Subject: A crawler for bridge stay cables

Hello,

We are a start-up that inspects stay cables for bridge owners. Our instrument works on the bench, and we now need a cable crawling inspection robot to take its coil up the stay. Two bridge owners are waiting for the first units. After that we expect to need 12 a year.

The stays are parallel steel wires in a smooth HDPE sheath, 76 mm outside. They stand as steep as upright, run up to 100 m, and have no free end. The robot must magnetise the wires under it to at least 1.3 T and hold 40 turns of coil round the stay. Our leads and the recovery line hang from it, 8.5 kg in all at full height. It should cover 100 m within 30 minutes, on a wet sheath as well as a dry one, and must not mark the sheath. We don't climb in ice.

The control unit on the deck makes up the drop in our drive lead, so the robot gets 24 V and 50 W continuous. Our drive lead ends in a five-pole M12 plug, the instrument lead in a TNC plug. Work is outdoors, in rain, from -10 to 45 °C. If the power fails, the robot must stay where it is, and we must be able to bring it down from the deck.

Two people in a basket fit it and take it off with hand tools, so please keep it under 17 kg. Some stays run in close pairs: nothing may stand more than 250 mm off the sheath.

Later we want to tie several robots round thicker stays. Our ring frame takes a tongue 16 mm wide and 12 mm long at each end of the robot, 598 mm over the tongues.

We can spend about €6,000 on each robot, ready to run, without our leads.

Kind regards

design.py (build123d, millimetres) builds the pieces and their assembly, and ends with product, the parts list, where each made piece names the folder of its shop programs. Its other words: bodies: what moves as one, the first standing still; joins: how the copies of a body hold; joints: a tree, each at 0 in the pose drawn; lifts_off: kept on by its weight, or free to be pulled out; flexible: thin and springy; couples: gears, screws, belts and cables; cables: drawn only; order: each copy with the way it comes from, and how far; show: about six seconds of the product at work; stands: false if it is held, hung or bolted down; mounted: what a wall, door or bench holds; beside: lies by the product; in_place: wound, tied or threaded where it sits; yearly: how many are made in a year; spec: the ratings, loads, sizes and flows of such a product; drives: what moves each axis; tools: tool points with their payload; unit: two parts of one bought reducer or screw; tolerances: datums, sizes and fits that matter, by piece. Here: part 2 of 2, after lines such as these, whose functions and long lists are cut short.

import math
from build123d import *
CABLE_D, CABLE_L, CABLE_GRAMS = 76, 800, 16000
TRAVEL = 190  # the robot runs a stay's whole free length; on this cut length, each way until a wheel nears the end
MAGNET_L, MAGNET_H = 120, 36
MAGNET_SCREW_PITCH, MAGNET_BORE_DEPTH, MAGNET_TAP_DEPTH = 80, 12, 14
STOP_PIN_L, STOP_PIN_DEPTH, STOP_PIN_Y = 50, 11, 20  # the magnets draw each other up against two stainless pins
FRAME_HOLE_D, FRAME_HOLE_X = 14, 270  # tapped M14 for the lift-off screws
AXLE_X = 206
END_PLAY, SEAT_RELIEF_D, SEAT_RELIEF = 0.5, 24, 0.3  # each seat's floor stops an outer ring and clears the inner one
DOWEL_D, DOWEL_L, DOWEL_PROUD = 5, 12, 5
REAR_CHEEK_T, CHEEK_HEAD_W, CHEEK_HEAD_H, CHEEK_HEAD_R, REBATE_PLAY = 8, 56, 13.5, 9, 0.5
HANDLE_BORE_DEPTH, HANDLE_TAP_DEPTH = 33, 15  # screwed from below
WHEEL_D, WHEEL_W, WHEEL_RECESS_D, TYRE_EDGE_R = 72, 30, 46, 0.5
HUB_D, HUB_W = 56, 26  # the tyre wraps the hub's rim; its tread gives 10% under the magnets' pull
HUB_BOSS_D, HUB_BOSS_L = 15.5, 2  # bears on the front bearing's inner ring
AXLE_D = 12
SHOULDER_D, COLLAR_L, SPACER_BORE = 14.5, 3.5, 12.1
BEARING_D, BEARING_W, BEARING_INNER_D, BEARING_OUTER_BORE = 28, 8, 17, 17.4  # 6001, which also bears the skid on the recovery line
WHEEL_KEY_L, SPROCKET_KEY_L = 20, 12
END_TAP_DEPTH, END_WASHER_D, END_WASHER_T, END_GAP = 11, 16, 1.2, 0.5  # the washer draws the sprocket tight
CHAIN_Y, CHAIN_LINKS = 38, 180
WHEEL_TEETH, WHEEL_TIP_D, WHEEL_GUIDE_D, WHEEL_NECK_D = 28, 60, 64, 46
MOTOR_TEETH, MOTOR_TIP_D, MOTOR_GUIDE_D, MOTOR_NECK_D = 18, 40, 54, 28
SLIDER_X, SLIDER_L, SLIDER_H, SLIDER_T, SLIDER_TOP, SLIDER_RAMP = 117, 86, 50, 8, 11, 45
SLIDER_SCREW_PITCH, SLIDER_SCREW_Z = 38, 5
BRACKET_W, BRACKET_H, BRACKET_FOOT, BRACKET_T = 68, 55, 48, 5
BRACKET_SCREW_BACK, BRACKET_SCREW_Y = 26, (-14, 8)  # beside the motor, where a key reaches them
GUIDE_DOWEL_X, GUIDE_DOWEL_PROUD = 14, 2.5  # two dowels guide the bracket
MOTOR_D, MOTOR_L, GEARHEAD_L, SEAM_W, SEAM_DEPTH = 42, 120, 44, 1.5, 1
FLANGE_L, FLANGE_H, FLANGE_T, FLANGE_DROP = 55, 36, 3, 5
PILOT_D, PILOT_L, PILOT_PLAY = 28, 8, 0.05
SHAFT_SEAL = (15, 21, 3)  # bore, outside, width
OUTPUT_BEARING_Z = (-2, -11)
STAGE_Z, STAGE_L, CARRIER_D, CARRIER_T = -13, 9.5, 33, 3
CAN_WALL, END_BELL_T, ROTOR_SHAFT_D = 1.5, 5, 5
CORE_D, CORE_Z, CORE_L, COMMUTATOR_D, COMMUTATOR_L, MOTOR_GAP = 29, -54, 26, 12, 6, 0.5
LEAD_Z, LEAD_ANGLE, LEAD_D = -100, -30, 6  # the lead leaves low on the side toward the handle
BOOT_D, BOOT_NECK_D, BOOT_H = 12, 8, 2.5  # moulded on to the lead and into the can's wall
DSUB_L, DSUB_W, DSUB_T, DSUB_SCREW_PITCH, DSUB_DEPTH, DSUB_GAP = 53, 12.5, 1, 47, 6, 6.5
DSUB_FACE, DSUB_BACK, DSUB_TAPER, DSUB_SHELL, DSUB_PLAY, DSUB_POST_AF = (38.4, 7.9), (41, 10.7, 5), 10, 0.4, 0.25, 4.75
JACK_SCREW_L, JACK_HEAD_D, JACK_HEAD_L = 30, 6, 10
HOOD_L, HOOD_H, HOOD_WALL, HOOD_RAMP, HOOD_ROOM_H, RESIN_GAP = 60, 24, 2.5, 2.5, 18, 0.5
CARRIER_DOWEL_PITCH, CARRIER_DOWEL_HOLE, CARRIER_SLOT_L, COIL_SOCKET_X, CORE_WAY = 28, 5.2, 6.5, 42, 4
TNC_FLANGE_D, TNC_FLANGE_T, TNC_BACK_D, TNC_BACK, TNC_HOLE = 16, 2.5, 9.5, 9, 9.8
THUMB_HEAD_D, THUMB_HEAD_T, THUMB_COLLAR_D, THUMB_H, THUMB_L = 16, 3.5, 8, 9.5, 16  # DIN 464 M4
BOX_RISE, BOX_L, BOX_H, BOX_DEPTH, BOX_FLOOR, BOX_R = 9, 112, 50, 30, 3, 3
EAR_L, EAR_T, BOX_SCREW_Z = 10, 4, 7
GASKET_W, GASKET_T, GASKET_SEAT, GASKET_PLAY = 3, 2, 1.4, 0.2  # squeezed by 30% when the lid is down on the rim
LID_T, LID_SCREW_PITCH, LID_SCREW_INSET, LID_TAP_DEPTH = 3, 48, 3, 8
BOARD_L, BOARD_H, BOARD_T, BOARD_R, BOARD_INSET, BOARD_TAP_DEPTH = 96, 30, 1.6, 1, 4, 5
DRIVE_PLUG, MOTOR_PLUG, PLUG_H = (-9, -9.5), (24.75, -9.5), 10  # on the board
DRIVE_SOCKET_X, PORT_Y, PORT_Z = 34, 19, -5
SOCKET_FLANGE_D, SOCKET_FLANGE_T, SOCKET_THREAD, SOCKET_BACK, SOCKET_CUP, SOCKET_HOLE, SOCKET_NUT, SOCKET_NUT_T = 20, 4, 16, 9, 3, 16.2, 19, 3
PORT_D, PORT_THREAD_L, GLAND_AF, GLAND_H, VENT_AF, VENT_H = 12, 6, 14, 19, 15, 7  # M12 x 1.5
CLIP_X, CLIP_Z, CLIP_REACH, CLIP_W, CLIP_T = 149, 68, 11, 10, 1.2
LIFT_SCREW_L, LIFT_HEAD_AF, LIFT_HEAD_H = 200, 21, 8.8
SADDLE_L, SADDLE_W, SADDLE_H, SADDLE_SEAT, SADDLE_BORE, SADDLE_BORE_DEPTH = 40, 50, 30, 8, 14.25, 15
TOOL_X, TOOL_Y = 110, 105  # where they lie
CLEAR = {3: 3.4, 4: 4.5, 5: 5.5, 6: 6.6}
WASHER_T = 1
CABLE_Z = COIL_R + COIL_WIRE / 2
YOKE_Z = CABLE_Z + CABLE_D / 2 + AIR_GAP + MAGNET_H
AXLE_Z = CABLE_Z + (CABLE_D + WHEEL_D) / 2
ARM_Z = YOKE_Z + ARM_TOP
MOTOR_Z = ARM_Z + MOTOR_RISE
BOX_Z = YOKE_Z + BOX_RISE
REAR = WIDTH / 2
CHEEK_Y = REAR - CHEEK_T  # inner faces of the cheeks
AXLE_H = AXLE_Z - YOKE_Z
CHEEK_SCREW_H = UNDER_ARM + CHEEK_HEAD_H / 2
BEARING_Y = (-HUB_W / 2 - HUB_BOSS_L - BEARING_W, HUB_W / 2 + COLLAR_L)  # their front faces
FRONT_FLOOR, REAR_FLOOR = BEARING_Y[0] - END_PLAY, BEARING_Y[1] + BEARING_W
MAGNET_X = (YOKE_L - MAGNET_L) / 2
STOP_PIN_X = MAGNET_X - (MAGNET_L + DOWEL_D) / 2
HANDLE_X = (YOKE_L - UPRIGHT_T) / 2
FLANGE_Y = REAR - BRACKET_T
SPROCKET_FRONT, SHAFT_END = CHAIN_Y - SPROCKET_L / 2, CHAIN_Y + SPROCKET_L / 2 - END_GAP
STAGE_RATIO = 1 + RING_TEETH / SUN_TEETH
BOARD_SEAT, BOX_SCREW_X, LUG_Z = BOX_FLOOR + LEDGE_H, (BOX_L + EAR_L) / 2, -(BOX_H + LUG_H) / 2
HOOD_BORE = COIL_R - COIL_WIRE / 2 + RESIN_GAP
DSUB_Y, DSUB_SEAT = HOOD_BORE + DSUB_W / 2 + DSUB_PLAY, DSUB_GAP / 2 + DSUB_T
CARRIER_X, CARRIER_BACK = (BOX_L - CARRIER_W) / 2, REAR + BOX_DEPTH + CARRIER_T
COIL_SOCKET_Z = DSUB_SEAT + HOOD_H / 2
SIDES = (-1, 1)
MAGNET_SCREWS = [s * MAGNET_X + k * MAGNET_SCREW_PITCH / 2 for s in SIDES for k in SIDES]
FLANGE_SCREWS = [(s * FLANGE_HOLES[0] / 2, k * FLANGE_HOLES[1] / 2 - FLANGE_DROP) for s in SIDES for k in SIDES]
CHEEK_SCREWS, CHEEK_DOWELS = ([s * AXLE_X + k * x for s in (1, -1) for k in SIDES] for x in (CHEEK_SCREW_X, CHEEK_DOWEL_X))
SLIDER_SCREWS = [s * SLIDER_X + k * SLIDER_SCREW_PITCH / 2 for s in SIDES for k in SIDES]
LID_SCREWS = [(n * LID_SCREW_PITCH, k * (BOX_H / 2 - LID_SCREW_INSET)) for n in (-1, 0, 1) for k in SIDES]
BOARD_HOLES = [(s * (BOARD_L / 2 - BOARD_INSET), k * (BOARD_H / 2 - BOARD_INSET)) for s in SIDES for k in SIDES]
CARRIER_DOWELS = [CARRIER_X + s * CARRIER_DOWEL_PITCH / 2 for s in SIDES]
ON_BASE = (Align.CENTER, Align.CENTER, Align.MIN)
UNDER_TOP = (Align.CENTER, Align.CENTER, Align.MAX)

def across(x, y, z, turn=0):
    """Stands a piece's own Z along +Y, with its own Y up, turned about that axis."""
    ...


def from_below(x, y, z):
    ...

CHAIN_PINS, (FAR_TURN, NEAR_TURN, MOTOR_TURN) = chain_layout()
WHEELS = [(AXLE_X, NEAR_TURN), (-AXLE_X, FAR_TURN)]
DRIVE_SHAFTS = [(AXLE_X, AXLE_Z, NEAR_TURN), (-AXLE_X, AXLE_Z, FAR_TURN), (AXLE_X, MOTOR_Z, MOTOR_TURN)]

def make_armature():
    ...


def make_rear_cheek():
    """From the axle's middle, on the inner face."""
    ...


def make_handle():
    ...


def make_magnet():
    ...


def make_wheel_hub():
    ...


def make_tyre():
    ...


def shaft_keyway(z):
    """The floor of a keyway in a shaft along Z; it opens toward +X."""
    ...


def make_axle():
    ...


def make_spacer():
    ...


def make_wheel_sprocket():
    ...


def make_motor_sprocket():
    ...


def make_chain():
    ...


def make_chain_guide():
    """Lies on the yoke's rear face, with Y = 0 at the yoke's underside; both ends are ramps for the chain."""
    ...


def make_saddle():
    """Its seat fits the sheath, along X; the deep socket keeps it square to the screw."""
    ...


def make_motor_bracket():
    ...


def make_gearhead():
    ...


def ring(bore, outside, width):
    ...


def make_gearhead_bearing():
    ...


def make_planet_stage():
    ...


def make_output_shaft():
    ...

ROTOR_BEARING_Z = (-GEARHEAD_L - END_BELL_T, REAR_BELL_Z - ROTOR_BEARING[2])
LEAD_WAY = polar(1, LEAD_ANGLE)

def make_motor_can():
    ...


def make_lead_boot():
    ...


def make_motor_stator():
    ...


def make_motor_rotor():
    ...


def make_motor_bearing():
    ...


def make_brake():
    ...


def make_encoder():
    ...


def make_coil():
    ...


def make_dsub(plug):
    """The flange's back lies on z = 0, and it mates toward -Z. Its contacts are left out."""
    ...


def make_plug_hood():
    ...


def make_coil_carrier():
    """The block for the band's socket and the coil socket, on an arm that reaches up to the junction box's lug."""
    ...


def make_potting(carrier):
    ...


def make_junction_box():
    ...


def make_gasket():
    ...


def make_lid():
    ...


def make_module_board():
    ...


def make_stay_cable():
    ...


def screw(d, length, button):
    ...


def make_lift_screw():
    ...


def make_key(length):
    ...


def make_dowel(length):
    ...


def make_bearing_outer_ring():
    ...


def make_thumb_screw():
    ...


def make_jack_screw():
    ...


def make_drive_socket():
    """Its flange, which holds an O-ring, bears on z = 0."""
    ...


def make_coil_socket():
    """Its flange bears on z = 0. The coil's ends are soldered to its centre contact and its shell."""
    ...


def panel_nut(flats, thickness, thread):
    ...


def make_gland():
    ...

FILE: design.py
def make_vent():
    with BuildPart() as vent:
        Cylinder(VENT_AF / 2 - 0.3, VENT_H, align=ON_BASE)
        fillet(vent.edges().group_by(Axis.Z)[-1], 1)
        with BuildSketch():
            RegularPolygon(VENT_AF / 2, 6, major_radius=False)
        extrude(amount=VENT_H / 2)
        Cylinder(PORT_D / 2, PORT_THREAD_L, align=UNDER_TOP)
        Cylinder(PORT_D / 4, PORT_THREAD_L, align=UNDER_TOP, mode=Mode.SUBTRACT)  # closed by the membrane
    return vent.part


def make_lead_clip():
    """A closed P-clip: the screw stands on Z, and the lead runs along Y beside it."""
    outside = LEAD_D / 2 + CLIP_T
    with BuildPart() as clip:
        with BuildSketch(Plane.XZ):
            with Locations((-CLIP_REACH, 0)):
                Rectangle(CLIP_REACH + CLIP_W / 2, 2 * CLIP_T, align=Align.MIN)
            with Locations((-CLIP_REACH, outside)):
                Circle(outside)
                Circle(LEAD_D / 2, mode=Mode.SUBTRACT)
        extrude(amount=CLIP_W / 2, both=True)
        fillet(clip.edges().filter_by(Axis.Z).group_by(Axis.X)[-1], 0.4 * CLIP_W)
        Hole(CLEAR[4] / 2)
    return clip.part


def port(end, outward=0):
    """A place on an end wall of the junction box, outward from its outer face; the piece's Z points out."""
    return Location(Plane(origin=(end * (BOX_L / 2 + outward), REAR + PORT_Y, BOX_Z + PORT_Z), x_dir=(0, 1, 0), z_dir=(end, 0, 0)))


if __name__ == "__main__":
    in_motor = across(AXLE_X, FLANGE_Y, MOTOR_Z)
    in_box = across(0, REAR, BOX_Z)
    on_cable = Location((0, 0, CABLE_Z))
    lower_end = on_cable * Rot(0, 180, 0)
    bearing_places = [(x, y) for x, _ in WHEELS for y in BEARING_Y]
    magnet, hub, tyre, axle, spacer = make_magnet(), make_wheel_hub(), make_tyre(), make_axle(), make_spacer()
    rear_cheek, wheel_sprocket, chain_guide = make_rear_cheek(), make_wheel_sprocket(), make_chain_guide()
    dowel, stop_pin, jack_screw = make_dowel(DOWEL_L), make_dowel(STOP_PIN_L), make_jack_screw()
    outer_ring, inner_ring = make_bearing_outer_ring(), ring(AXLE_D, BEARING_INNER_D, BEARING_W)
    wheel_key, sprocket_key = make_key(WHEEL_KEY_L), make_key(SPROCKET_KEY_L)
    gearhead_bearing, motor_bearing, planet_stage = make_gearhead_bearing(), make_motor_bearing(), make_planet_stage()
    end_washer, washer = ring(4.3, END_WASHER_D, END_WASHER_T), ring(5.3, 10, WASHER_T)
    m3x6, m3x8, m3x10 = (screw(3, length, True) for length in (6, 8, 10))
    m4x10, m4x12, m4x16 = (screw(4, length, True) for length in (10, 12, 16))
    m5x16, m6x35, m6x80 = screw(5, 16, False), screw(6, 35, False), screw(6, 80, False)
    lift_screw, saddle = make_lift_screw(), make_saddle()
    lying = Rot(0, 90 - math.degrees((LIFT_HEAD_AF - FRAME_HOLE_D) / 2 / LIFT_SCREW_L), 0) * Rot(0, 0, 30)  # on a flat of its head and on its tip

    assembly = Compound(children=[
        on_cable * make_stay_cable(),  # Stay cable-1
        Location((0, 0, YOKE_Z)) * make_armature(),  # Armature-1
        Location((0, 0, ARM_Z)) * make_handle(),  # Handle-1
        *[from_below(s * HANDLE_X, 0, YOKE_Z + HANDLE_BORE_DEPTH) * m6x80 for s in SIDES],  # Handle screw
        Location((-MAGNET_X, 0, YOKE_Z - MAGNET_H)) * magnet,  # North magnet-1
        Location((MAGNET_X, 0, YOKE_Z - MAGNET_H)) * magnet,  # South magnet-1
        *[from_below(x, 0, YOKE_Z - MAGNET_H + MAGNET_BORE_DEPTH) * m6x35 for x in MAGNET_SCREWS],  # Magnet screw
        *[from_below(s * STOP_PIN_X, STOP_PIN_Y, YOKE_Z + STOP_PIN_DEPTH) * stop_pin for s in SIDES],  # Stop pin
        *[across(x, CHEEK_Y, AXLE_Z) * rear_cheek for x, _ in WHEELS],  # Rear cheek
        *[across(x, CHEEK_Y + DOWEL_PROUD - DOWEL_L, YOKE_Z + CHEEK_SCREW_H) * dowel for x in CHEEK_DOWELS],  # Cheek dowel
        *[across(x, CHEEK_Y + REAR_CHEEK_T, YOKE_Z + CHEEK_SCREW_H) * m5x16 for x in CHEEK_SCREWS],  # Cheek screw
        *[across(x, 0, AXLE_Z, turn) * hub for x, turn in WHEELS],  # Wheel hub
        *[across(x, 0, AXLE_Z, turn) * tyre for x, turn in WHEELS],  # Tyre
        *[across(x, 0, AXLE_Z, turn) * axle for x, turn in WHEELS],  # Axle
        *[across(x, 0, AXLE_Z, turn) * Location(shaft_keyway(0)) * wheel_key for x, turn in WHEELS],  # Wheel key
        *[across(x, REAR_FLOOR, AXLE_Z) * spacer for x, _ in WHEELS],  # Spacer
        *[across(x, y, AXLE_Z) * outer_ring for x, y in bearing_places],  # Bearing outer ring
        *[across(x, y, AXLE_Z) * inner_ring for x, y in bearing_places],  # Bearing inner ring
        *[across(x, CHAIN_Y, AXLE_Z, turn) * wheel_sprocket for x, turn in WHEELS],  # Wheel sprocket
        across(AXLE_X, CHAIN_Y, MOTOR_Z, MOTOR_TURN) * make_motor_sprocket(),  # Motor sprocket-1
        *[across(x, 0, z, turn) * Location(shaft_keyway(CHAIN_Y)) * sprocket_key for x, z, turn in DRIVE_SHAFTS],  # Sprocket key
        *[across(x, SHAFT_END + END_GAP, z) * end_washer for x, z, _ in DRIVE_SHAFTS],  # End washer
        *[across(x, SHAFT_END + END_GAP + END_WASHER_T, z) * m4x10 for x, z, _ in DRIVE_SHAFTS],  # End screw with thread lock
        across(0, CHAIN_Y, 0) * make_chain(),  # Chain-1
        *[across(s * SLIDER_X, REAR, YOKE_Z) * chain_guide for s in SIDES],  # Chain guide
        *[across(x, REAR + SLIDER_T, YOKE_Z + SLIDER_SCREW_Z) * m4x16 for x in SLIDER_SCREWS],  # Guide screw
        Location((AXLE_X, REAR, ARM_Z), 180) * make_motor_bracket(),  # Motor bracket-1
        *[Location((AXLE_X + s * GUIDE_DOWEL_X, 0, ARM_Z + GUIDE_DOWEL_PROUD - DOWEL_L)) * dowel for s in SIDES],  # Dowel
        *[Location((AXLE_X - BRACKET_SCREW_BACK, y, ARM_Z + BRACKET_T)) * washer for y in BRACKET_SCREW_Y],  # Bracket washer
        *[Location((AXLE_X - BRACKET_SCREW_BACK, y, ARM_Z + BRACKET_T + WASHER_T)) * m5x16 for y in BRACKET_SCREW_Y],  # Bracket screw
        in_motor * make_gearhead(),  # Gearhead-1
        *[in_motor * Pos(0, 0, z) * gearhead_bearing for z in OUTPUT_BEARING_Z],  # Gearhead bearing
        in_motor * Rot(0, 0, MOTOR_TURN) * make_output_shaft(),  # Output shaft-1
        in_motor * Pos(0, 0, STAGE_Z - STAGE_L) * planet_stage,  # Second planet stage-1
        in_motor * Pos(0, 0, STAGE_Z - 2 * STAGE_L) * planet_stage,  # First planet stage-1
        in_motor * make_motor_can(),  # Motor can-1
        in_motor * make_motor_stator(),  # Motor stator-1
        in_motor * make_motor_rotor(),  # Motor rotor-1
        *[in_motor * Pos(0, 0, z) * motor_bearing for z in ROTOR_BEARING_Z],  # Motor bearing
        in_motor * Pos(0, 0, PILOT_L - SHAFT_SEAL[2]) * ring(*SHAFT_SEAL),  # Shaft seal-1
        in_motor * make_lead_boot(),  # Lead boot-1
        in_motor * make_brake(),  # Brake-1
        in_motor * make_encoder(),  # Encoder-1
        *[in_motor * from_below(x, y, -FLANGE_T) * m3x8 for x, y in FLANGE_SCREWS],  # Flange screw with thread lock
        in_box * make_junction_box(),  # Junction box-1
        *[in_box * Pos(s * BOX_SCREW_X, BOX_SCREW_Z, EAR_T) * m4x12 for s in SIDES],  # Box screw
        in_box * Location((0, 0, BOARD_SEAT), 180) * make_module_board(),  # Module board-1
        *[in_box * Pos(x, y, BOARD_SEAT + BOARD_T) * m3x6 for x, y in BOARD_HOLES],  # Board screw
        in_box * Pos(0, 0, BOX_DEPTH - GASKET_SEAT) * make_gasket(),  # Lid gasket-1
        in_box * Pos(0, 0, BOX_DEPTH) * make_lid(),  # Lid-1
        *[in_box * Pos(x, y, BOX_DEPTH + LID_T) * m3x10 for x, y in LID_SCREWS],  # Lid screw
        in_box * Pos(DRIVE_SOCKET_X, 0, BOX_DEPTH + LID_T) * make_drive_socket(),  # Drive socket-1
        in_box * Pos(DRIVE_SOCKET_X, 0, BOX_DEPTH - SOCKET_NUT_T) * panel_nut(SOCKET_NUT, SOCKET_NUT_T, SOCKET_THREAD),  # Drive socket nut-1
        port(1) * make_gland(),  # Cable gland-1
        port(-1) * make_vent(),  # Vent-1
        across(CLIP_X, REAR, YOKE_Z + CLIP_Z) * make_lead_clip(),  # Lead clip-1
        across(CLIP_X, REAR + 2 * CLIP_T, YOKE_Z + CLIP_Z) * m4x10,  # Clip screw-1
        *[across(x, REAR + BOX_DEPTH + DOWEL_PROUD - DOWEL_L, BOX_Z + LUG_Z) * dowel for x in CARRIER_DOWELS],  # Carrier dowel
        across(CARRIER_X, CARRIER_BACK, BOX_Z + LUG_Z) * make_thumb_screw(),  # Thumb screw-1
        on_cable * make_coil(),  # Coil-1
        on_cable * make_coil_carrier(),  # Coil carrier-1
        on_cable * Pos(0, DSUB_Y, DSUB_SEAT) * make_dsub(False),  # Band socket-1
        on_cable * across(COIL_SOCKET_X, CARRIER_BACK, COIL_SOCKET_Z) * make_coil_socket(),  # Coil socket-1
        on_cable * make_potting(True),  # Carrier potting-1
        lower_end * make_plug_hood(),  # Plug hood-1
        lower_end * Pos(0, DSUB_Y, DSUB_SEAT) * make_dsub(True),  # Band plug-1
        lower_end * make_potting(False),  # Hood potting-1
        *[lower_end * Pos(s * DSUB_SCREW_PITCH / 2, DSUB_Y, DSUB_SEAT + HOOD_H) * jack_screw for s in SIDES],  # Jack screw
        *[Location((s * TOOL_X + LIFT_SCREW_L / 2, TOOL_Y, LIFT_HEAD_AF / 2)) * lying * lift_screw for s in SIDES],  # Lift-off screw
        *[Location((s * (TOOL_X + LIFT_SCREW_L / 2 + SADDLE_L), TOOL_Y, 0)) * saddle for s in SIDES],  # Lift-off saddle
    ])


def copies(name, *numbers):
    return [f"{name}-{n}" for n in numbers]


def all_of(name, count):
    return copies(name, *range(1, count + 1))


def tapped(d, pitch, start, end, male=False):
    return [{"male": male, "d": d, "pitch": pitch, "from": [0, 0, start], "to": [0, 0, end]}]


def put(names, way, travel):
    return {"put": names, "from": way, "travel": travel}


UP, DOWN, FRONT, BEHIND, NEAR, FAR = [0, 0, 1], [0, 0, -1], [0, -1, 0], [0, 1, 0], [1, 0, 0], [-1, 0, 0]
GREY, TEAL, RED, YELLOW = "#767d7f paint", "#008b88", "#a80c10 paint", "#c4c460 paint"
GEARMOTOR = "planetary gearbox motor 42 mm, brushed, 24 V 45 W, 136:1, 32 rpm, 6.6 N m, with encoder and 0.1 N m spring brake, sealed to IP67"
DRIVE_SOCKET = "keyed circular panel connector M12, 5 poles, male, 4 A, IP67, M16 x 1.5, with O-ring and nut"
GEARMOTOR_FIXED = ["Gearhead-1", *all_of("Gearhead bearing", 2), "Motor can-1", "Motor stator-1", *all_of("Motor bearing", 2), "Brake-1", "Encoder-1", "Shaft seal-1", "Lead boot-1"]
GEARMOTOR_MOVING = ["Output shaft-1", "Second planet stage-1", "First planet stage-1", "Motor rotor-1"]
RATED_NM, PEAK_NM, OUTPUT_RPM, CHAIN_EFFICIENCY = 6.6, 9.3, 32, 0.97
FORCE_PER_NM = 1000 * CHAIN_EFFICIENCY * WHEEL_TEETH / MOTOR_TEETH / (WHEEL_D / 2)
SPEED = OUTPUT_RPM / 60 * MOTOR_TEETH / WHEEL_TEETH * math.pi * WHEEL_D
MAGNETS, MAGNET_PULL = ["North magnet-1", "South magnet-1"], 900  # opposite poles face the cable; N each, with one module alone on this stay, whose wires then carry 1.5 T
TRAILING_KG = (6.5, 1.5, 0.5)  # 100 m each of drive lead, coil lead (RG-316) and recovery line (3 mm HMPE)
MODULE_GRAMS = 15100


def wheel_body(n):
    names = ("Wheel hub", "Tyre", "Axle", "Wheel key", "Spacer", "Wheel sprocket", "Sprocket key", "End washer", "End screw with thread lock")
    return [f"{name}-{n}" for name in names] + copies("Bearing inner ring", 2 * n - 1, 2 * n)


def sprocket_steps(n, name, x, z, turn):
    return [put(copies("Sprocket key", n), list(across(0, 0, 0, turn).x_axis.direction), 6), put([name], BEHIND, 20),
            put(copies("End washer", n), BEHIND, 5), put(copies("End screw with thread lock", n), BEHIND, 15)]


def wheel_steps(n):
    x, z, turn = DRIVE_SHAFTS[n - 1]
    front, rear = 2 * n - 1, 2 * n
    return [
        {"group": f"wheel {n}", "steps": [{"put": [f"Wheel hub-{n}"]}, put([f"Tyre-{n}"], BEHIND, 35)]},  # the tyre is moulded on
        {"group": f"axle {n}", "steps": [
            {"put": [f"Axle-{n}"]},
            put([f"Bearing outer ring-{rear}", f"Bearing inner ring-{rear}"], BEHIND, 30),
            put([f"Wheel key-{n}"], list(across(0, 0, 0, turn).x_axis.direction), 6),
            put([f"@wheel {n}"], FRONT, 45),
            put([f"Bearing outer ring-{front}", f"Bearing inner ring-{front}"], FRONT, 12)]},
        put([f"@axle {n}"], BEHIND, 60),
        put([f"Rear cheek-{n}"], BEHIND, 35),
        put(copies("Cheek screw", front, rear), BEHIND, 20),
        put([f"Spacer-{n}"], BEHIND, 25),
        *sprocket_steps(n, f"Wheel sprocket-{n}", x, z, turn),
    ]


def at_board(spot, height):
    """A point over the board, from a spot in the board's own frame."""
    return [spot[0], REAR + BOARD_SEAT + BOARD_T + height, BOX_Z - spot[1]]


def at_motor(radius, z):
    return list((across(AXLE_X, FLANGE_Y, MOTOR_Z) * Pos(LEAD_WAY * radius + Vector(0, 0, z))).position)


def lead(d, finish, *points):
    return {"d": d, "finish": finish, "through": [["module", list(point), list(way)] for point, way in points]}


def to_plug(spot, way):
    """Cores side by side, along under the lid and down into a plug on the board."""
    return (at_board((spot[0] - way[0] * CORES_BEND, spot[1]), PLUG_H + CORES_BEND), way), (at_board(spot, PLUG_H), FRONT)


LEAD_OUT = list(across(0, 0, 0, LEAD_ANGLE).x_axis.direction)
LEAD_BEND, LEAD_X, CORES_D, CORES_BEND = 18.5, CLIP_X + CLIP_REACH, 1.5, 6
LEAD_RISE = 22  # above the arm: the motor lead bends down clear of the bracket's toe
CLIP_LEAD_Y, CUPS_H = REAR + CLIP_T + LEAD_D / 2, BOX_DEPTH + LID_T - SOCKET_BACK - SOCKET_CUP - BOARD_SEAT - BOARD_T
GLAND_MOUTH, GLAND_FOOT = list(port(1, GLAND_H + 2).position), list(port(1, -PORT_THREAD_L).position)
CORE_WAY_Y, CORE_WAY_Z = HOOD_BORE + CORE_WAY / 2, CABLE_Z + COIL_SOCKET_Z
SEAT_FLOOR_R, COLLAR_R = (BEARING_D + SEAT_RELIEF_D) / 4, (SHOULDER_D + AXLE_D) / 4
LIFT_OFF_TOOLS = all_of("Lift-off screw", 2) + all_of("Lift-off saddle", 2)
COIL_UNIT = ["Coil-1", "Coil carrier-1", "Band socket-1", "Coil socket-1", "Carrier potting-1", "Plug hood-1", "Band plug-1", "Hood potting-1", *all_of("Jack screw", 2)]


product = {
    "name": "Cable crawling inspection robot, climbing module",
    "yearly": 12,
    "pieces": {
        "Stay cable": {"bought": "stay cable, parallel steel wires in an HDPE sheath, 76 x 800", "material": "steel and HDPE", "finish": "#dedca6 plastic", "grams": CABLE_GRAMS},
        "Armature": {"folder": "armature", "material": "mild steel S235", "finish": GREY},
        "Rear cheek": {"folder": "rear_cheek", "material": "aluminium 6061-T6", "finish": GREY},
        "Handle": {"folder": "handle", "material": "aluminium 6061-T6", "finish": GREY},  # non-magnetic, so it takes no flux from the yoke
        **{f"{pole} magnet": {"bought": f"NdFeB block magnet N42 in a welded stainless jacket, 120 x 50 x 36, two counterbored holes in its {pole.lower()} face",
                              "material": "NdFeB", "finish": "#757500 paint", "grams": 1590} for pole in ("North", "South")},
        "Wheel hub": {"folder": "wheel_hub", "material": "aluminium 6061-T6", "finish": TEAL + " paint"},
        "Tyre": {"folder": "tyre", "material": "rubber", "finish": TEAL + " rubber"},  # millable polyurethane (EU), 95 Shore A
        "Axle": {"folder": "axle", "material": "stainless steel 303", "finish": "#8a008e paint"},
        "Spacer": {"folder": "spacer", "material": "stainless steel 303", "finish": "stainless steel"},
        "Wheel sprocket": {"folder": "wheel_sprocket", "material": "steel C45", "finish": RED},
        "Motor sprocket": {"folder": "motor_sprocket", "material": "steel C45", "finish": RED},
        "Motor bracket": {"folder": "motor_bracket", "material": "aluminium 6061-T6", "finish": "#666c74 paint"},
        "Chain guide": {"folder": "chain_guide", "material": "acetal (POM)", "finish": "black plastic"},
        "Lift-off saddle": {"folder": "lift_off_saddle", "material": "acetal (POM)", "finish": "black plastic"},
        "Junction box": {"folder": "junction_box", "material": "aluminium 6061-T6", "finish": GREY},
        "Lid": {"folder": "lid", "material": "aluminium 5052-H32", "finish": GREY},
        "Lid gasket": {"folder": "lid_gasket", "material": "foam", "finish": "black rubber"},  # closed-cell EPDM
        "Module board": {"folder": "module_board", "material": "FR4", "finish": "green"},
        "Coil carrier": {"folder": "coil_carrier", "material": "ASA", "finish": "black plastic"},
        "Plug hood": {"folder": "plug_hood", "material": "ASA", "finish": "black plastic"},
        "Coil": {"bought": "PUR cable with 4 stranded cores of 0.25 mm2, 5 mm outside, ten lengths of 0.3 m", "material": "TPU", "finish": "#484848 rubber", "grams": 90},
        "Band socket": {"bought": "sealed D-sub socket, 44 poles, 3 A, solder cups, with M3 posts", "material": "steel and plastic", "finish": "nickel", "grams": 14,
                        "threads": [{"male": False, "d": 3, "pitch": 0.5, "from": [s * DSUB_SCREW_PITCH / 2, 0, -DSUB_T - DSUB_GAP], "to": [s * DSUB_SCREW_PITCH / 2, 0, 0]} for s in SIDES]},
        "Band plug": {"bought": "sealed D-sub plug, 44 poles, 3 A, solder cups", "material": "steel and plastic", "finish": "nickel", "grams": 11},
        "Jack screw": {"bought": "knurled thumb screw for D-sub hoods, M3 x 30, head 6 x 10", "material": "brass", "finish": "nickel", "grams": 4, "threads": tapped(3, 0.5, 0, -JACK_SCREW_L, True)},
        "Thumb screw": {"bought": "knurled thumb screw M4 x 16, with collar, head 16 x 9.5", "material": "stainless steel", "finish": "stainless steel", "grams": 9,
                        "threads": tapped(4, 0.7, 0, -THUMB_L, True)},
        **{name: {"bought": "two-part polyurethane potting resin", "material": "polyurethane", "finish": "black plastic", "grams": grams} for name, grams in (("Carrier potting", 14), ("Hood potting", 10))},
        "Bearing outer ring": {"bought": "BEARING 6001"},  # sealed on both sides; balls and seals are drawn as part of this ring
        "Bearing inner ring": {"bought": "BEARING 6001"},
        "Wheel key": {"bought": "parallel key DIN6885 A 4 x 4 x 20, steel C45", "material": "steel C45", "finish": "bright steel", "grams": 2.4},
        "Sprocket key": {"bought": "parallel key DIN6885 A 4 x 4 x 12, steel C45", "material": "steel C45", "finish": "bright steel", "grams": 1.4},
        "End washer": {"bought": "large or penny washer M4, 16 x 1.2, zinc steel", "material": "steel", "finish": "zinc steel", "grams": 1.8},
        # The chain is allowed 640 N, and carries 510 N at the motor's peak
        "Chain": {"bought": f"roller chain 04C-1, nickel-plated carbon steel, simplex, {CHAIN_LINKS} pitches", "material": "steel", "finish": "grey steel", "grams": 160},
        "Gearhead": {"bought": GEARMOTOR, "material": "steel", "finish": YELLOW, "grams": 205},
        "Gearhead bearing": {"bought": GEARMOTOR, "material": "steel", "finish": "steel", "grams": 10},
        "Output shaft": {"bought": GEARMOTOR, "material": "steel", "finish": "steel", "grams": 70,
                         "threads": tapped(4, 0.7, SHAFT_END - FLANGE_Y, SHAFT_END - FLANGE_Y - END_TAP_DEPTH)},
        **{name: {"bought": GEARMOTOR, "material": "steel", "finish": "steel", "grams": 40} for name in ("First planet stage", "Second planet stage")},

        "Motor can": {"bought": GEARMOTOR, "material": "steel and zinc", "finish": YELLOW, "grams": 165},
        "Motor stator": {"bought": GEARMOTOR, "material": "bonded NdFeB", "finish": "dark grey", "grams": 75},
        "Motor rotor": {"bought": GEARMOTOR, "material": "steel and copper", "finish": "copper", "grams": 145},
        "Motor bearing": {"bought": GEARMOTOR, "material": "steel", "finish": "steel", "grams": 2.5},
        "Brake": {"bought": GEARMOTOR, "material": "steel and copper", "finish": "blackened steel", "grams": 65},
        "Encoder": {"bought": GEARMOTOR, "material": "plastic", "finish": "black plastic", "grams": 5},
        "Shaft seal": {"bought": GEARMOTOR, "material": "rubber NBR", "finish": "black rubber", "grams": 1},
        "Lead boot": {"bought": GEARMOTOR, "material": "TPU", "finish": "black rubber", "grams": 0.4},
        "Drive socket": {"bought": DRIVE_SOCKET, "material": "brass and plastic", "finish": "nickel", "grams": 18, "threads": tapped(SOCKET_THREAD, 1.5, 0, -SOCKET_BACK, True)},
        "Drive socket nut": {"bought": DRIVE_SOCKET, "material": "brass, nickel plated", "finish": "nickel", "grams": 2.8, "threads": tapped(SOCKET_THREAD, 1.5, 0, SOCKET_NUT_T)},
        "Coil socket": {"bought": "coaxial bulkhead socket TNC, 50 ohm, 500 V, IP67, solder cup", "material": "brass and plastic", "finish": "nickel", "grams": 13},
        "Cable gland": {"bought": "nickel-plated cable gland M12 x 1.5 for 6 mm cable, IP68, with O-ring", "material": "brass", "finish": "nickel", "grams": 15,
                        "threads": tapped(PORT_D, 1.5, 0, -PORT_THREAD_L, True)},
        "Vent": {"bought": "membrane vent plug M12 x 1.5, IP68, with O-ring", "material": "PA6", "finish": "black plastic", "grams": 2, "threads": tapped(PORT_D, 1.5, 0, -PORT_THREAD_L, True)},
        "Lead clip": {"bought": "nylon P-clip 6 mm, 10 wide, M4, black", "material": "PA6", "finish": "black plastic", "grams": 0.65, "flexible": True},
        **{name: {"bought": "ISO2338 5x12", "finish": "stainless steel"} for name in ("Dowel", "Cheek dowel", "Carrier dowel")},
        "Stop pin": {"bought": "ISO2338 5x50", "finish": "stainless steel"},
        "Bracket washer": {"bought": "ISO7089 M5"},
        "Handle screw": {"bought": "ISO4762 M6x80", "finish": "stainless steel"},
        "Magnet screw": {"bought": "ISO4762 M6x35", "finish": "stainless steel"},
        "Lift-off screw": {"bought": "ISO4017 M14x200", "finish": "stainless steel"},  # A4, which the magnets don't draw
        **{name: {"bought": "ISO4762 M5x16", "finish": "stainless steel"} for name in ("Bracket screw", "Cheek screw")},
        "Board screw": {"bought": "ISO7380 M3x6", "finish": "stainless steel"},
        "Flange screw with thread lock": {"bought": "ISO7380 M3x8", "finish": "stainless steel"},
        "Lid screw": {"bought": "ISO7380 M3x10", "finish": "stainless steel"},
        **{name: {"bought": "ISO7380 M4x10", "finish": "stainless steel"} for name in ("End screw with thread lock", "Clip screw")},
        "Box screw": {"bought": "ISO7380 M4x12", "finish": "stainless steel"},
        "Guide screw": {"bought": "ISO7380 M4x16", "finish": "stainless steel"},
    },
    "bodies": {
        "cable": ["Stay cable-1", *LIFT_OFF_TOOLS],
        "module": [
            "Armature-1", "Handle-1", *all_of("Handle screw", 2), *MAGNETS, *all_of("Magnet screw", 4), *all_of("Stop pin", 2),
            *all_of("Rear cheek", 2), *all_of("Cheek dowel", 4), *all_of("Cheek screw", 4), *all_of("Bearing outer ring", 4),
            "Chain-1",
            *all_of("Chain guide", 2), *all_of("Guide screw", 4),
            "Motor bracket-1", *all_of("Dowel", 2), *all_of("Bracket washer", 2), *all_of("Bracket screw", 2),
            *GEARMOTOR_FIXED, *all_of("Flange screw with thread lock", 4),
            "Junction box-1", *all_of("Box screw", 2), "Module board-1", *all_of("Board screw", 4), "Lid gasket-1", "Lid-1", *all_of("Lid screw", 6),
            "Drive socket-1", "Drive socket nut-1", "Cable gland-1", "Vent-1", "Lead clip-1", "Clip screw-1",
            *COIL_UNIT, *all_of("Carrier dowel", 2), "Thumb screw-1"],
        "near wheel": wheel_body(1),
        "far wheel": wheel_body(2),
        "output": ["Output shaft-1", "Motor sprocket-1", "Sprocket key-3", "End washer-3", "End screw with thread lock-3"],
        "second stage": ["Second planet stage-1"],
        "first stage": ["First planet stage-1"],
        "rotor": ["Motor rotor-1"],
    },
    "joins": [
        *[[name, "Armature-1", "magnet"] for name in MAGNETS],
        *[[name, "Armature-1", "press"] for name in all_of("Dowel", 2) + all_of("Cheek dowel", 4) + all_of("Stop pin", 2)],
        *[[name, "Junction box-1", "press"] for name in all_of("Carrier dowel", 2)],
        *[[f"Bearing inner ring-{n}", f"Axle-{(n + 1) // 2}", "press"] for n in range(1, 5)],  # a transition fit, js6
        *[[f"Tyre-{n}", f"Wheel hub-{n}", "overmould"] for n in (1, 2)],
        *[[name, "Carrier potting-1", "glue"] for name in ("Coil carrier-1", "Band socket-1", "Coil socket-1", "Coil-1")],
        *[[name, "Hood potting-1", "glue"] for name in ("Plug hood-1", "Band plug-1", "Coil-1")],
    ],
    "joints": [
        # The module rolls on the stay with no guide. Its magnets, not its weight, keep it on and centre it, and it lifts off only once the coil's band is unplugged
        {"name": "travel", "type": "slide", "on": "cable", "moves": "module", "at": [0, 0, CABLE_Z], "axis": NEAR, "range": [-TRAVEL, TRAVEL], "lifts_off": True},
        {"name": "near wheel", "type": "hinge", "on": "module", "moves": "near wheel", "at": [AXLE_X, 0, AXLE_Z], "axis": BEHIND},
        {"name": "far wheel", "type": "hinge", "on": "module", "moves": "far wheel", "at": [-AXLE_X, 0, AXLE_Z], "axis": BEHIND},
        *[{"name": name, "type": "hinge", "on": "module", "moves": name, "at": [AXLE_X, FLANGE_Y + z, MOTOR_Z], "axis": BEHIND}
          for name, z in (("output", 0), ("second stage", STAGE_Z - STAGE_L), ("first stage", STAGE_Z - 2 * STAGE_L), ("rotor", CORE_Z))],
    ],
    "couples": [
        {"follows": "near wheel", "drive": "travel", "between": ["Tyre-1", "Stay cable-1"], "friction": True},
        {"follows": "output", "drive": "near wheel", "between": ["Motor sprocket-1", "Wheel sprocket-1"], "belt": "Chain-1"},
        {"follows": "far wheel", "drive": "output", "between": ["Wheel sprocket-2", "Motor sprocket-1"], "belt": "Chain-1"},
        {"follows": "second stage", "drive": "output", "ratio": STAGE_RATIO, "between": ["Second planet stage-1", "Output shaft-1"], "unit": True},
        {"follows": "first stage", "drive": "second stage", "ratio": STAGE_RATIO, "between": ["First planet stage-1", "Second planet stage-1"], "unit": True},
        {"follows": "rotor", "drive": "first stage", "ratio": STAGE_RATIO, "between": ["Motor rotor-1", "First planet stage-1"], "unit": True},
    ],
    # Rated and peak are what the gearmotor gives at the treads. These grip with 540 N on a dry sheath and 270 N on a wet one.
    # On an upright stay module and payload weigh 231 N, and rolling takes 27 N more of the drive.
    # On a sloping stay a module alone runs underneath, where its weight and its leads keep it plumb; on top and at the sides it runs in the ring frame
    "drives": [{"joint": "travel", "by": ["Motor stator-1", "Motor rotor-1"], "rated": round(RATED_NM * FORCE_PER_NM), "peak": round(PEAK_NM * FORCE_PER_NM), "speed": round(SPEED), "brake": True}],
    "tools": [{"on": "Armature-1", "at": [0, 0, YOKE_Z], "payload_kg": sum(TRAILING_KG)}],
    # The control unit and the test instrument stand apart. Their leads hang by cable grips on the handle, in the plane of the wheels, and end slack at the two sockets.
    # Drive lead, up to 100 m: supply and return of 1 mm2, an RS-485 pair, and RUN. The link bears the 4 V by which the return then shifts.
    # +24 V, 3 A: control unit, through its stop button, to the drive socket and the 3 A time-lag fuse F1. The controller U3 reports the voltage that arrives,
    # and the control unit adds the lead's drop, up to 32 V in all. On the way down it takes current back.
    # +5 V, 60 mA: converter U2, for the controller, the line driver U4, the current amplifier U5 and the encoder.
    # Motor, 1.9 A rated: bridge U1, limited to 2.7 A and driven by U3, on two cores of the motor lead (0.34 mm2; the other six are 0.14).
    # RUN, 24 V, limited to 0.3 A: control unit, through its stop button, to the brake (0.15 A, two cores, diode D2), past F1. U3 lifts the brake by Q2.
    # U3 reads the motor's current, and so the thrust, by shunt R9 and U5. It stops and brakes when the link falls silent, or when an anchorage or damper
    # adds 0.12 A (18 N) to the running mean, which is half of what a wet sheath has left at full load.
    # Lowering a dead module: with the supply off and RUN on, Q1 lifts the brake and Q3 loads the motor with R8 and R11 in parallel, so it sinks at about 25 mm/s.
    # If that load opens or the motor runs away, Q5 applies the brake, and keeps it on until RUN is switched off. Lowering starts by switching RUN off and on.
    # With the lead cut as well, the brake stays on, and the recovery line on the handle skids it down.
    # Encoder: four cores; U3 counts its channels A and B.
    # Coil: 40 cores, on the band's plug one pole further on than on its socket. The first and the last run in the carrier's potting to the coil socket,
    # and on to the instrument's selector switch; they stay out of the box, away from the bridge.
    "cables": [
        lead(LEAD_D, "black rubber",
             (at_motor(MOTOR_D / 2 - CAN_WALL, LEAD_Z), LEAD_OUT), (at_motor(MOTOR_D / 2 + BOOT_H, LEAD_Z), LEAD_OUT),
             (at_motor(MOTOR_D / 2 + BOOT_H + LEAD_BEND, LEAD_Z + LEAD_BEND), BEHIND),
             ([LEAD_X + 6, CLIP_LEAD_Y + 3 - LEAD_BEND, ARM_Z + LEAD_RISE], BEHIND), ([LEAD_X + 5, CLIP_LEAD_Y + 3, ARM_Z + LEAD_RISE - LEAD_BEND], DOWN),
             ([LEAD_X, CLIP_LEAD_Y, YOKE_Z + CLIP_Z + CLIP_W / 2], DOWN), ([LEAD_X, CLIP_LEAD_Y, YOKE_Z + CLIP_Z - CLIP_W / 2], DOWN),
             (GLAND_MOUTH, FAR), (GLAND_FOOT, FAR)),
        lead(CORES_D, "red plastic", (GLAND_FOOT, FAR), *to_plug(MOTOR_PLUG, FAR)),
        lead(CORES_D, "blue plastic", (at_board((-DRIVE_SOCKET_X, 0), CUPS_H), FRONT), (at_board((-DRIVE_SOCKET_X, -CORES_BEND), CUPS_H - CORES_BEND), UP),
             (at_board((CORES_BEND - DRIVE_SOCKET_X, -2 * CORES_BEND), CUPS_H - CORES_BEND), NEAR), *to_plug(DRIVE_PLUG, NEAR)),
        lead(CORES_D, "white plastic", ([DSUB_FACE[0] / 2 - CORES_BEND, DSUB_Y, CABLE_Z + DSUB_SEAT + DSUB_BACK[2]], UP), ([DSUB_FACE[0] / 2, CORE_WAY_Y, CORE_WAY_Z], NEAR),
             ([COIL_SOCKET_X - CORES_BEND, CORE_WAY_Y, CORE_WAY_Z], NEAR), ([COIL_SOCKET_X, CARRIER_BACK - TNC_BACK - SOCKET_CUP, CORE_WAY_Z], BEHIND)),
    ],
    "order": [
        {"put": ["Armature-1"]},
        put(["Handle-1"], UP, 20),
        put(all_of("Handle screw", 2), DOWN, 125),
        put(all_of("Dowel", 2), UP, 14),
        put(all_of("Cheek dowel", 4), BEHIND, 20),
        put(all_of("Stop pin", 2), DOWN, 15),
        *wheel_steps(1),
        *wheel_steps(2),
        {"group": "drive", "steps": [
            {"put": ["Motor bracket-1"]},
            put(GEARMOTOR_FIXED + GEARMOTOR_MOVING, FRONT, 80),
            put(all_of("Flange screw with thread lock", 4), FRONT, 12),
            *sprocket_steps(3, "Motor sprocket-1", *DRIVE_SHAFTS[2])]},
        put(["@drive"], UP, 30),
        put(all_of("Bracket washer", 2), UP, 5),
        put(all_of("Bracket screw", 2), UP, 20),
        put(all_of("Chain guide", 2), BEHIND, 10),
        put(all_of("Guide screw", 4), BEHIND, 20),
        {"put": ["Chain-1"], "in_place": "wound"},  # laid on and closed by its connecting link; the bracket is then slid and tightened
        {"group": "box", "steps": [
            {"put": ["Junction box-1"]},
            put(all_of("Carrier dowel", 2), BEHIND, 10),
            put(["Cable gland-1"], NEAR, 12),
            put(["Vent-1"], FAR, 12),
            put(["Module board-1"], BEHIND, 30),
            put(all_of("Board screw", 4), BEHIND, 35)]},
        put(["@box"], BEHIND, 40),
        put(all_of("Box screw", 2), BEHIND, 40),
        put(["Lead clip-1"], BEHIND, 20),
        put(["Clip screw-1"], BEHIND, 15),
        put(["Lid gasket-1"], BEHIND, 10),
        {"group": "lid", "steps": [{"put": ["Lid-1"]}, put(["Drive socket-1"], BEHIND, 15), put(["Drive socket nut-1"], FRONT, 12)]},
        put(["@lid"], BEHIND, 15),
        put(all_of("Lid screw", 6), BEHIND, 14),
        put(MAGNETS, FRONT, 60),  # one at a time, by a screw jig bolted to the frame holes, until it meets its stop pin and chain guide
        put(all_of("Magnet screw", 4), DOWN, 55),
        {"group": "coil unit", "steps": [
            {"put": ["Coil carrier-1"]},
            put(["Band socket-1"], DOWN, 10),
            put(["Coil socket-1"], BEHIND, 15),
            put(["Band plug-1"], DOWN, 10),
            put(["Plug hood-1"], DOWN, 10),
            put(all_of("Jack screw", 2), DOWN, 35),
            {"put": ["Coil-1"], "in_place": "wound"},  # on a mandrel
            {"put": ["Carrier potting-1", "Hood potting-1"], "in_place": "poured"}]},
        {"put": ["@coil unit"], "path": [[0, DOWEL_PROUD + 2, 0], [0, 0, -80]]},
        put(["Thumb screw-1"], BEHIND, 20),
        # On a bridge the module is lowered on to the stay by the lift-off screws, which then come out. The coil unit follows, with its band unplugged, laid round the stay and plugged again
        put(["Stay cable-1"], NEAR, CABLE_L),
        put(LIFT_OFF_TOOLS, BEHIND, 60),
    ],
    "show": [{"move": {"travel": 150}, "seconds": 1.5}, {"move": {"travel": 150}, "seconds": 0.5}, {"move": {"travel": -150}, "seconds": 3, "steady": True},
             {"move": {"travel": -150}, "seconds": 0.5}, {"move": {"travel": 0}, "seconds": 1.5}],
    "stands": False,
    "mounted": ["Stay cable-1"],
    "beside": LIFT_OFF_TOOLS,
    "tolerances": {
        # With these bands a wheel's end play is 0.1 to 1.1
        "Armature": {"general": "ISO 2768-mK", "datums": [[AXLE_X, CHEEK_Y, CHEEK_SCREW_H], [0, 0, 0]],
                     "features": [feature for s in SIDES for feature in (
                         {"at": [s * AXLE_X, FRONT_FLOOR + BEARING_W / 2, AXLE_H], "d": BEARING_D, "size": "H7", "position": 0.05, "ra": 1.6},
                         {"at": [s * AXLE_X, FRONT_FLOOR, AXLE_H + SEAT_FLOOR_R], "place": 0.1})]},
        "Rear cheek": {"general": "ISO 2768-mK", "datums": [[0, CHEEK_SCREW_H - AXLE_H, 0]],
                       "features": [{"at": [0, 0, BEARING_W / 2], "d": BEARING_D, "size": "H7", "position": 0.05, "ra": 1.6},
                                    {"at": [0, SEAT_FLOOR_R, REAR_FLOOR - CHEEK_Y], "place": 0.1}]},
        "Wheel hub": {"general": "ISO 2768-mK", "datums": [[0, HUB_D / 4, HUB_W / 2]], "features": [{"at": [0, SHOULDER_D / 2, -HUB_W / 2 - HUB_BOSS_L], "place": 0.1}]},
        "Axle": {"general": "ISO 2768-mK", "datums": [[AXLE_D / 2, 0, BEARING_Y[1] + BEARING_W / 2], [COLLAR_R, 0, BEARING_Y[1]]],
                 "features": [*[{"at": [AXLE_D / 2, 0, y + BEARING_W / 2], "size": "js6", "ra": 0.8} for y in BEARING_Y], {"at": [COLLAR_R, 0, HUB_W / 2], "place": 0.1}]},
    },
    "spec": {"grams": MODULE_GRAMS + CABLE_GRAMS, "volts": 24, "watts": 50, "use": "outdoor", "celsius": [-10, 45],
             "loads": [*[{"on": name, "newtons": MAGNET_PULL, "way": DOWN} for name in MAGNETS],
                       {"on": "Handle-1", "newtons": 2 * MAGNET_PULL + 150, "way": UP},  # a hoist that pulls the module off the cable
                       {"on": "Handle-1", "newtons": 540, "way": FAR},  # the leads and the recovery line, up to the dry grip
                       {"joint": "output", "newton_metres": PEAK_NM}]},
}
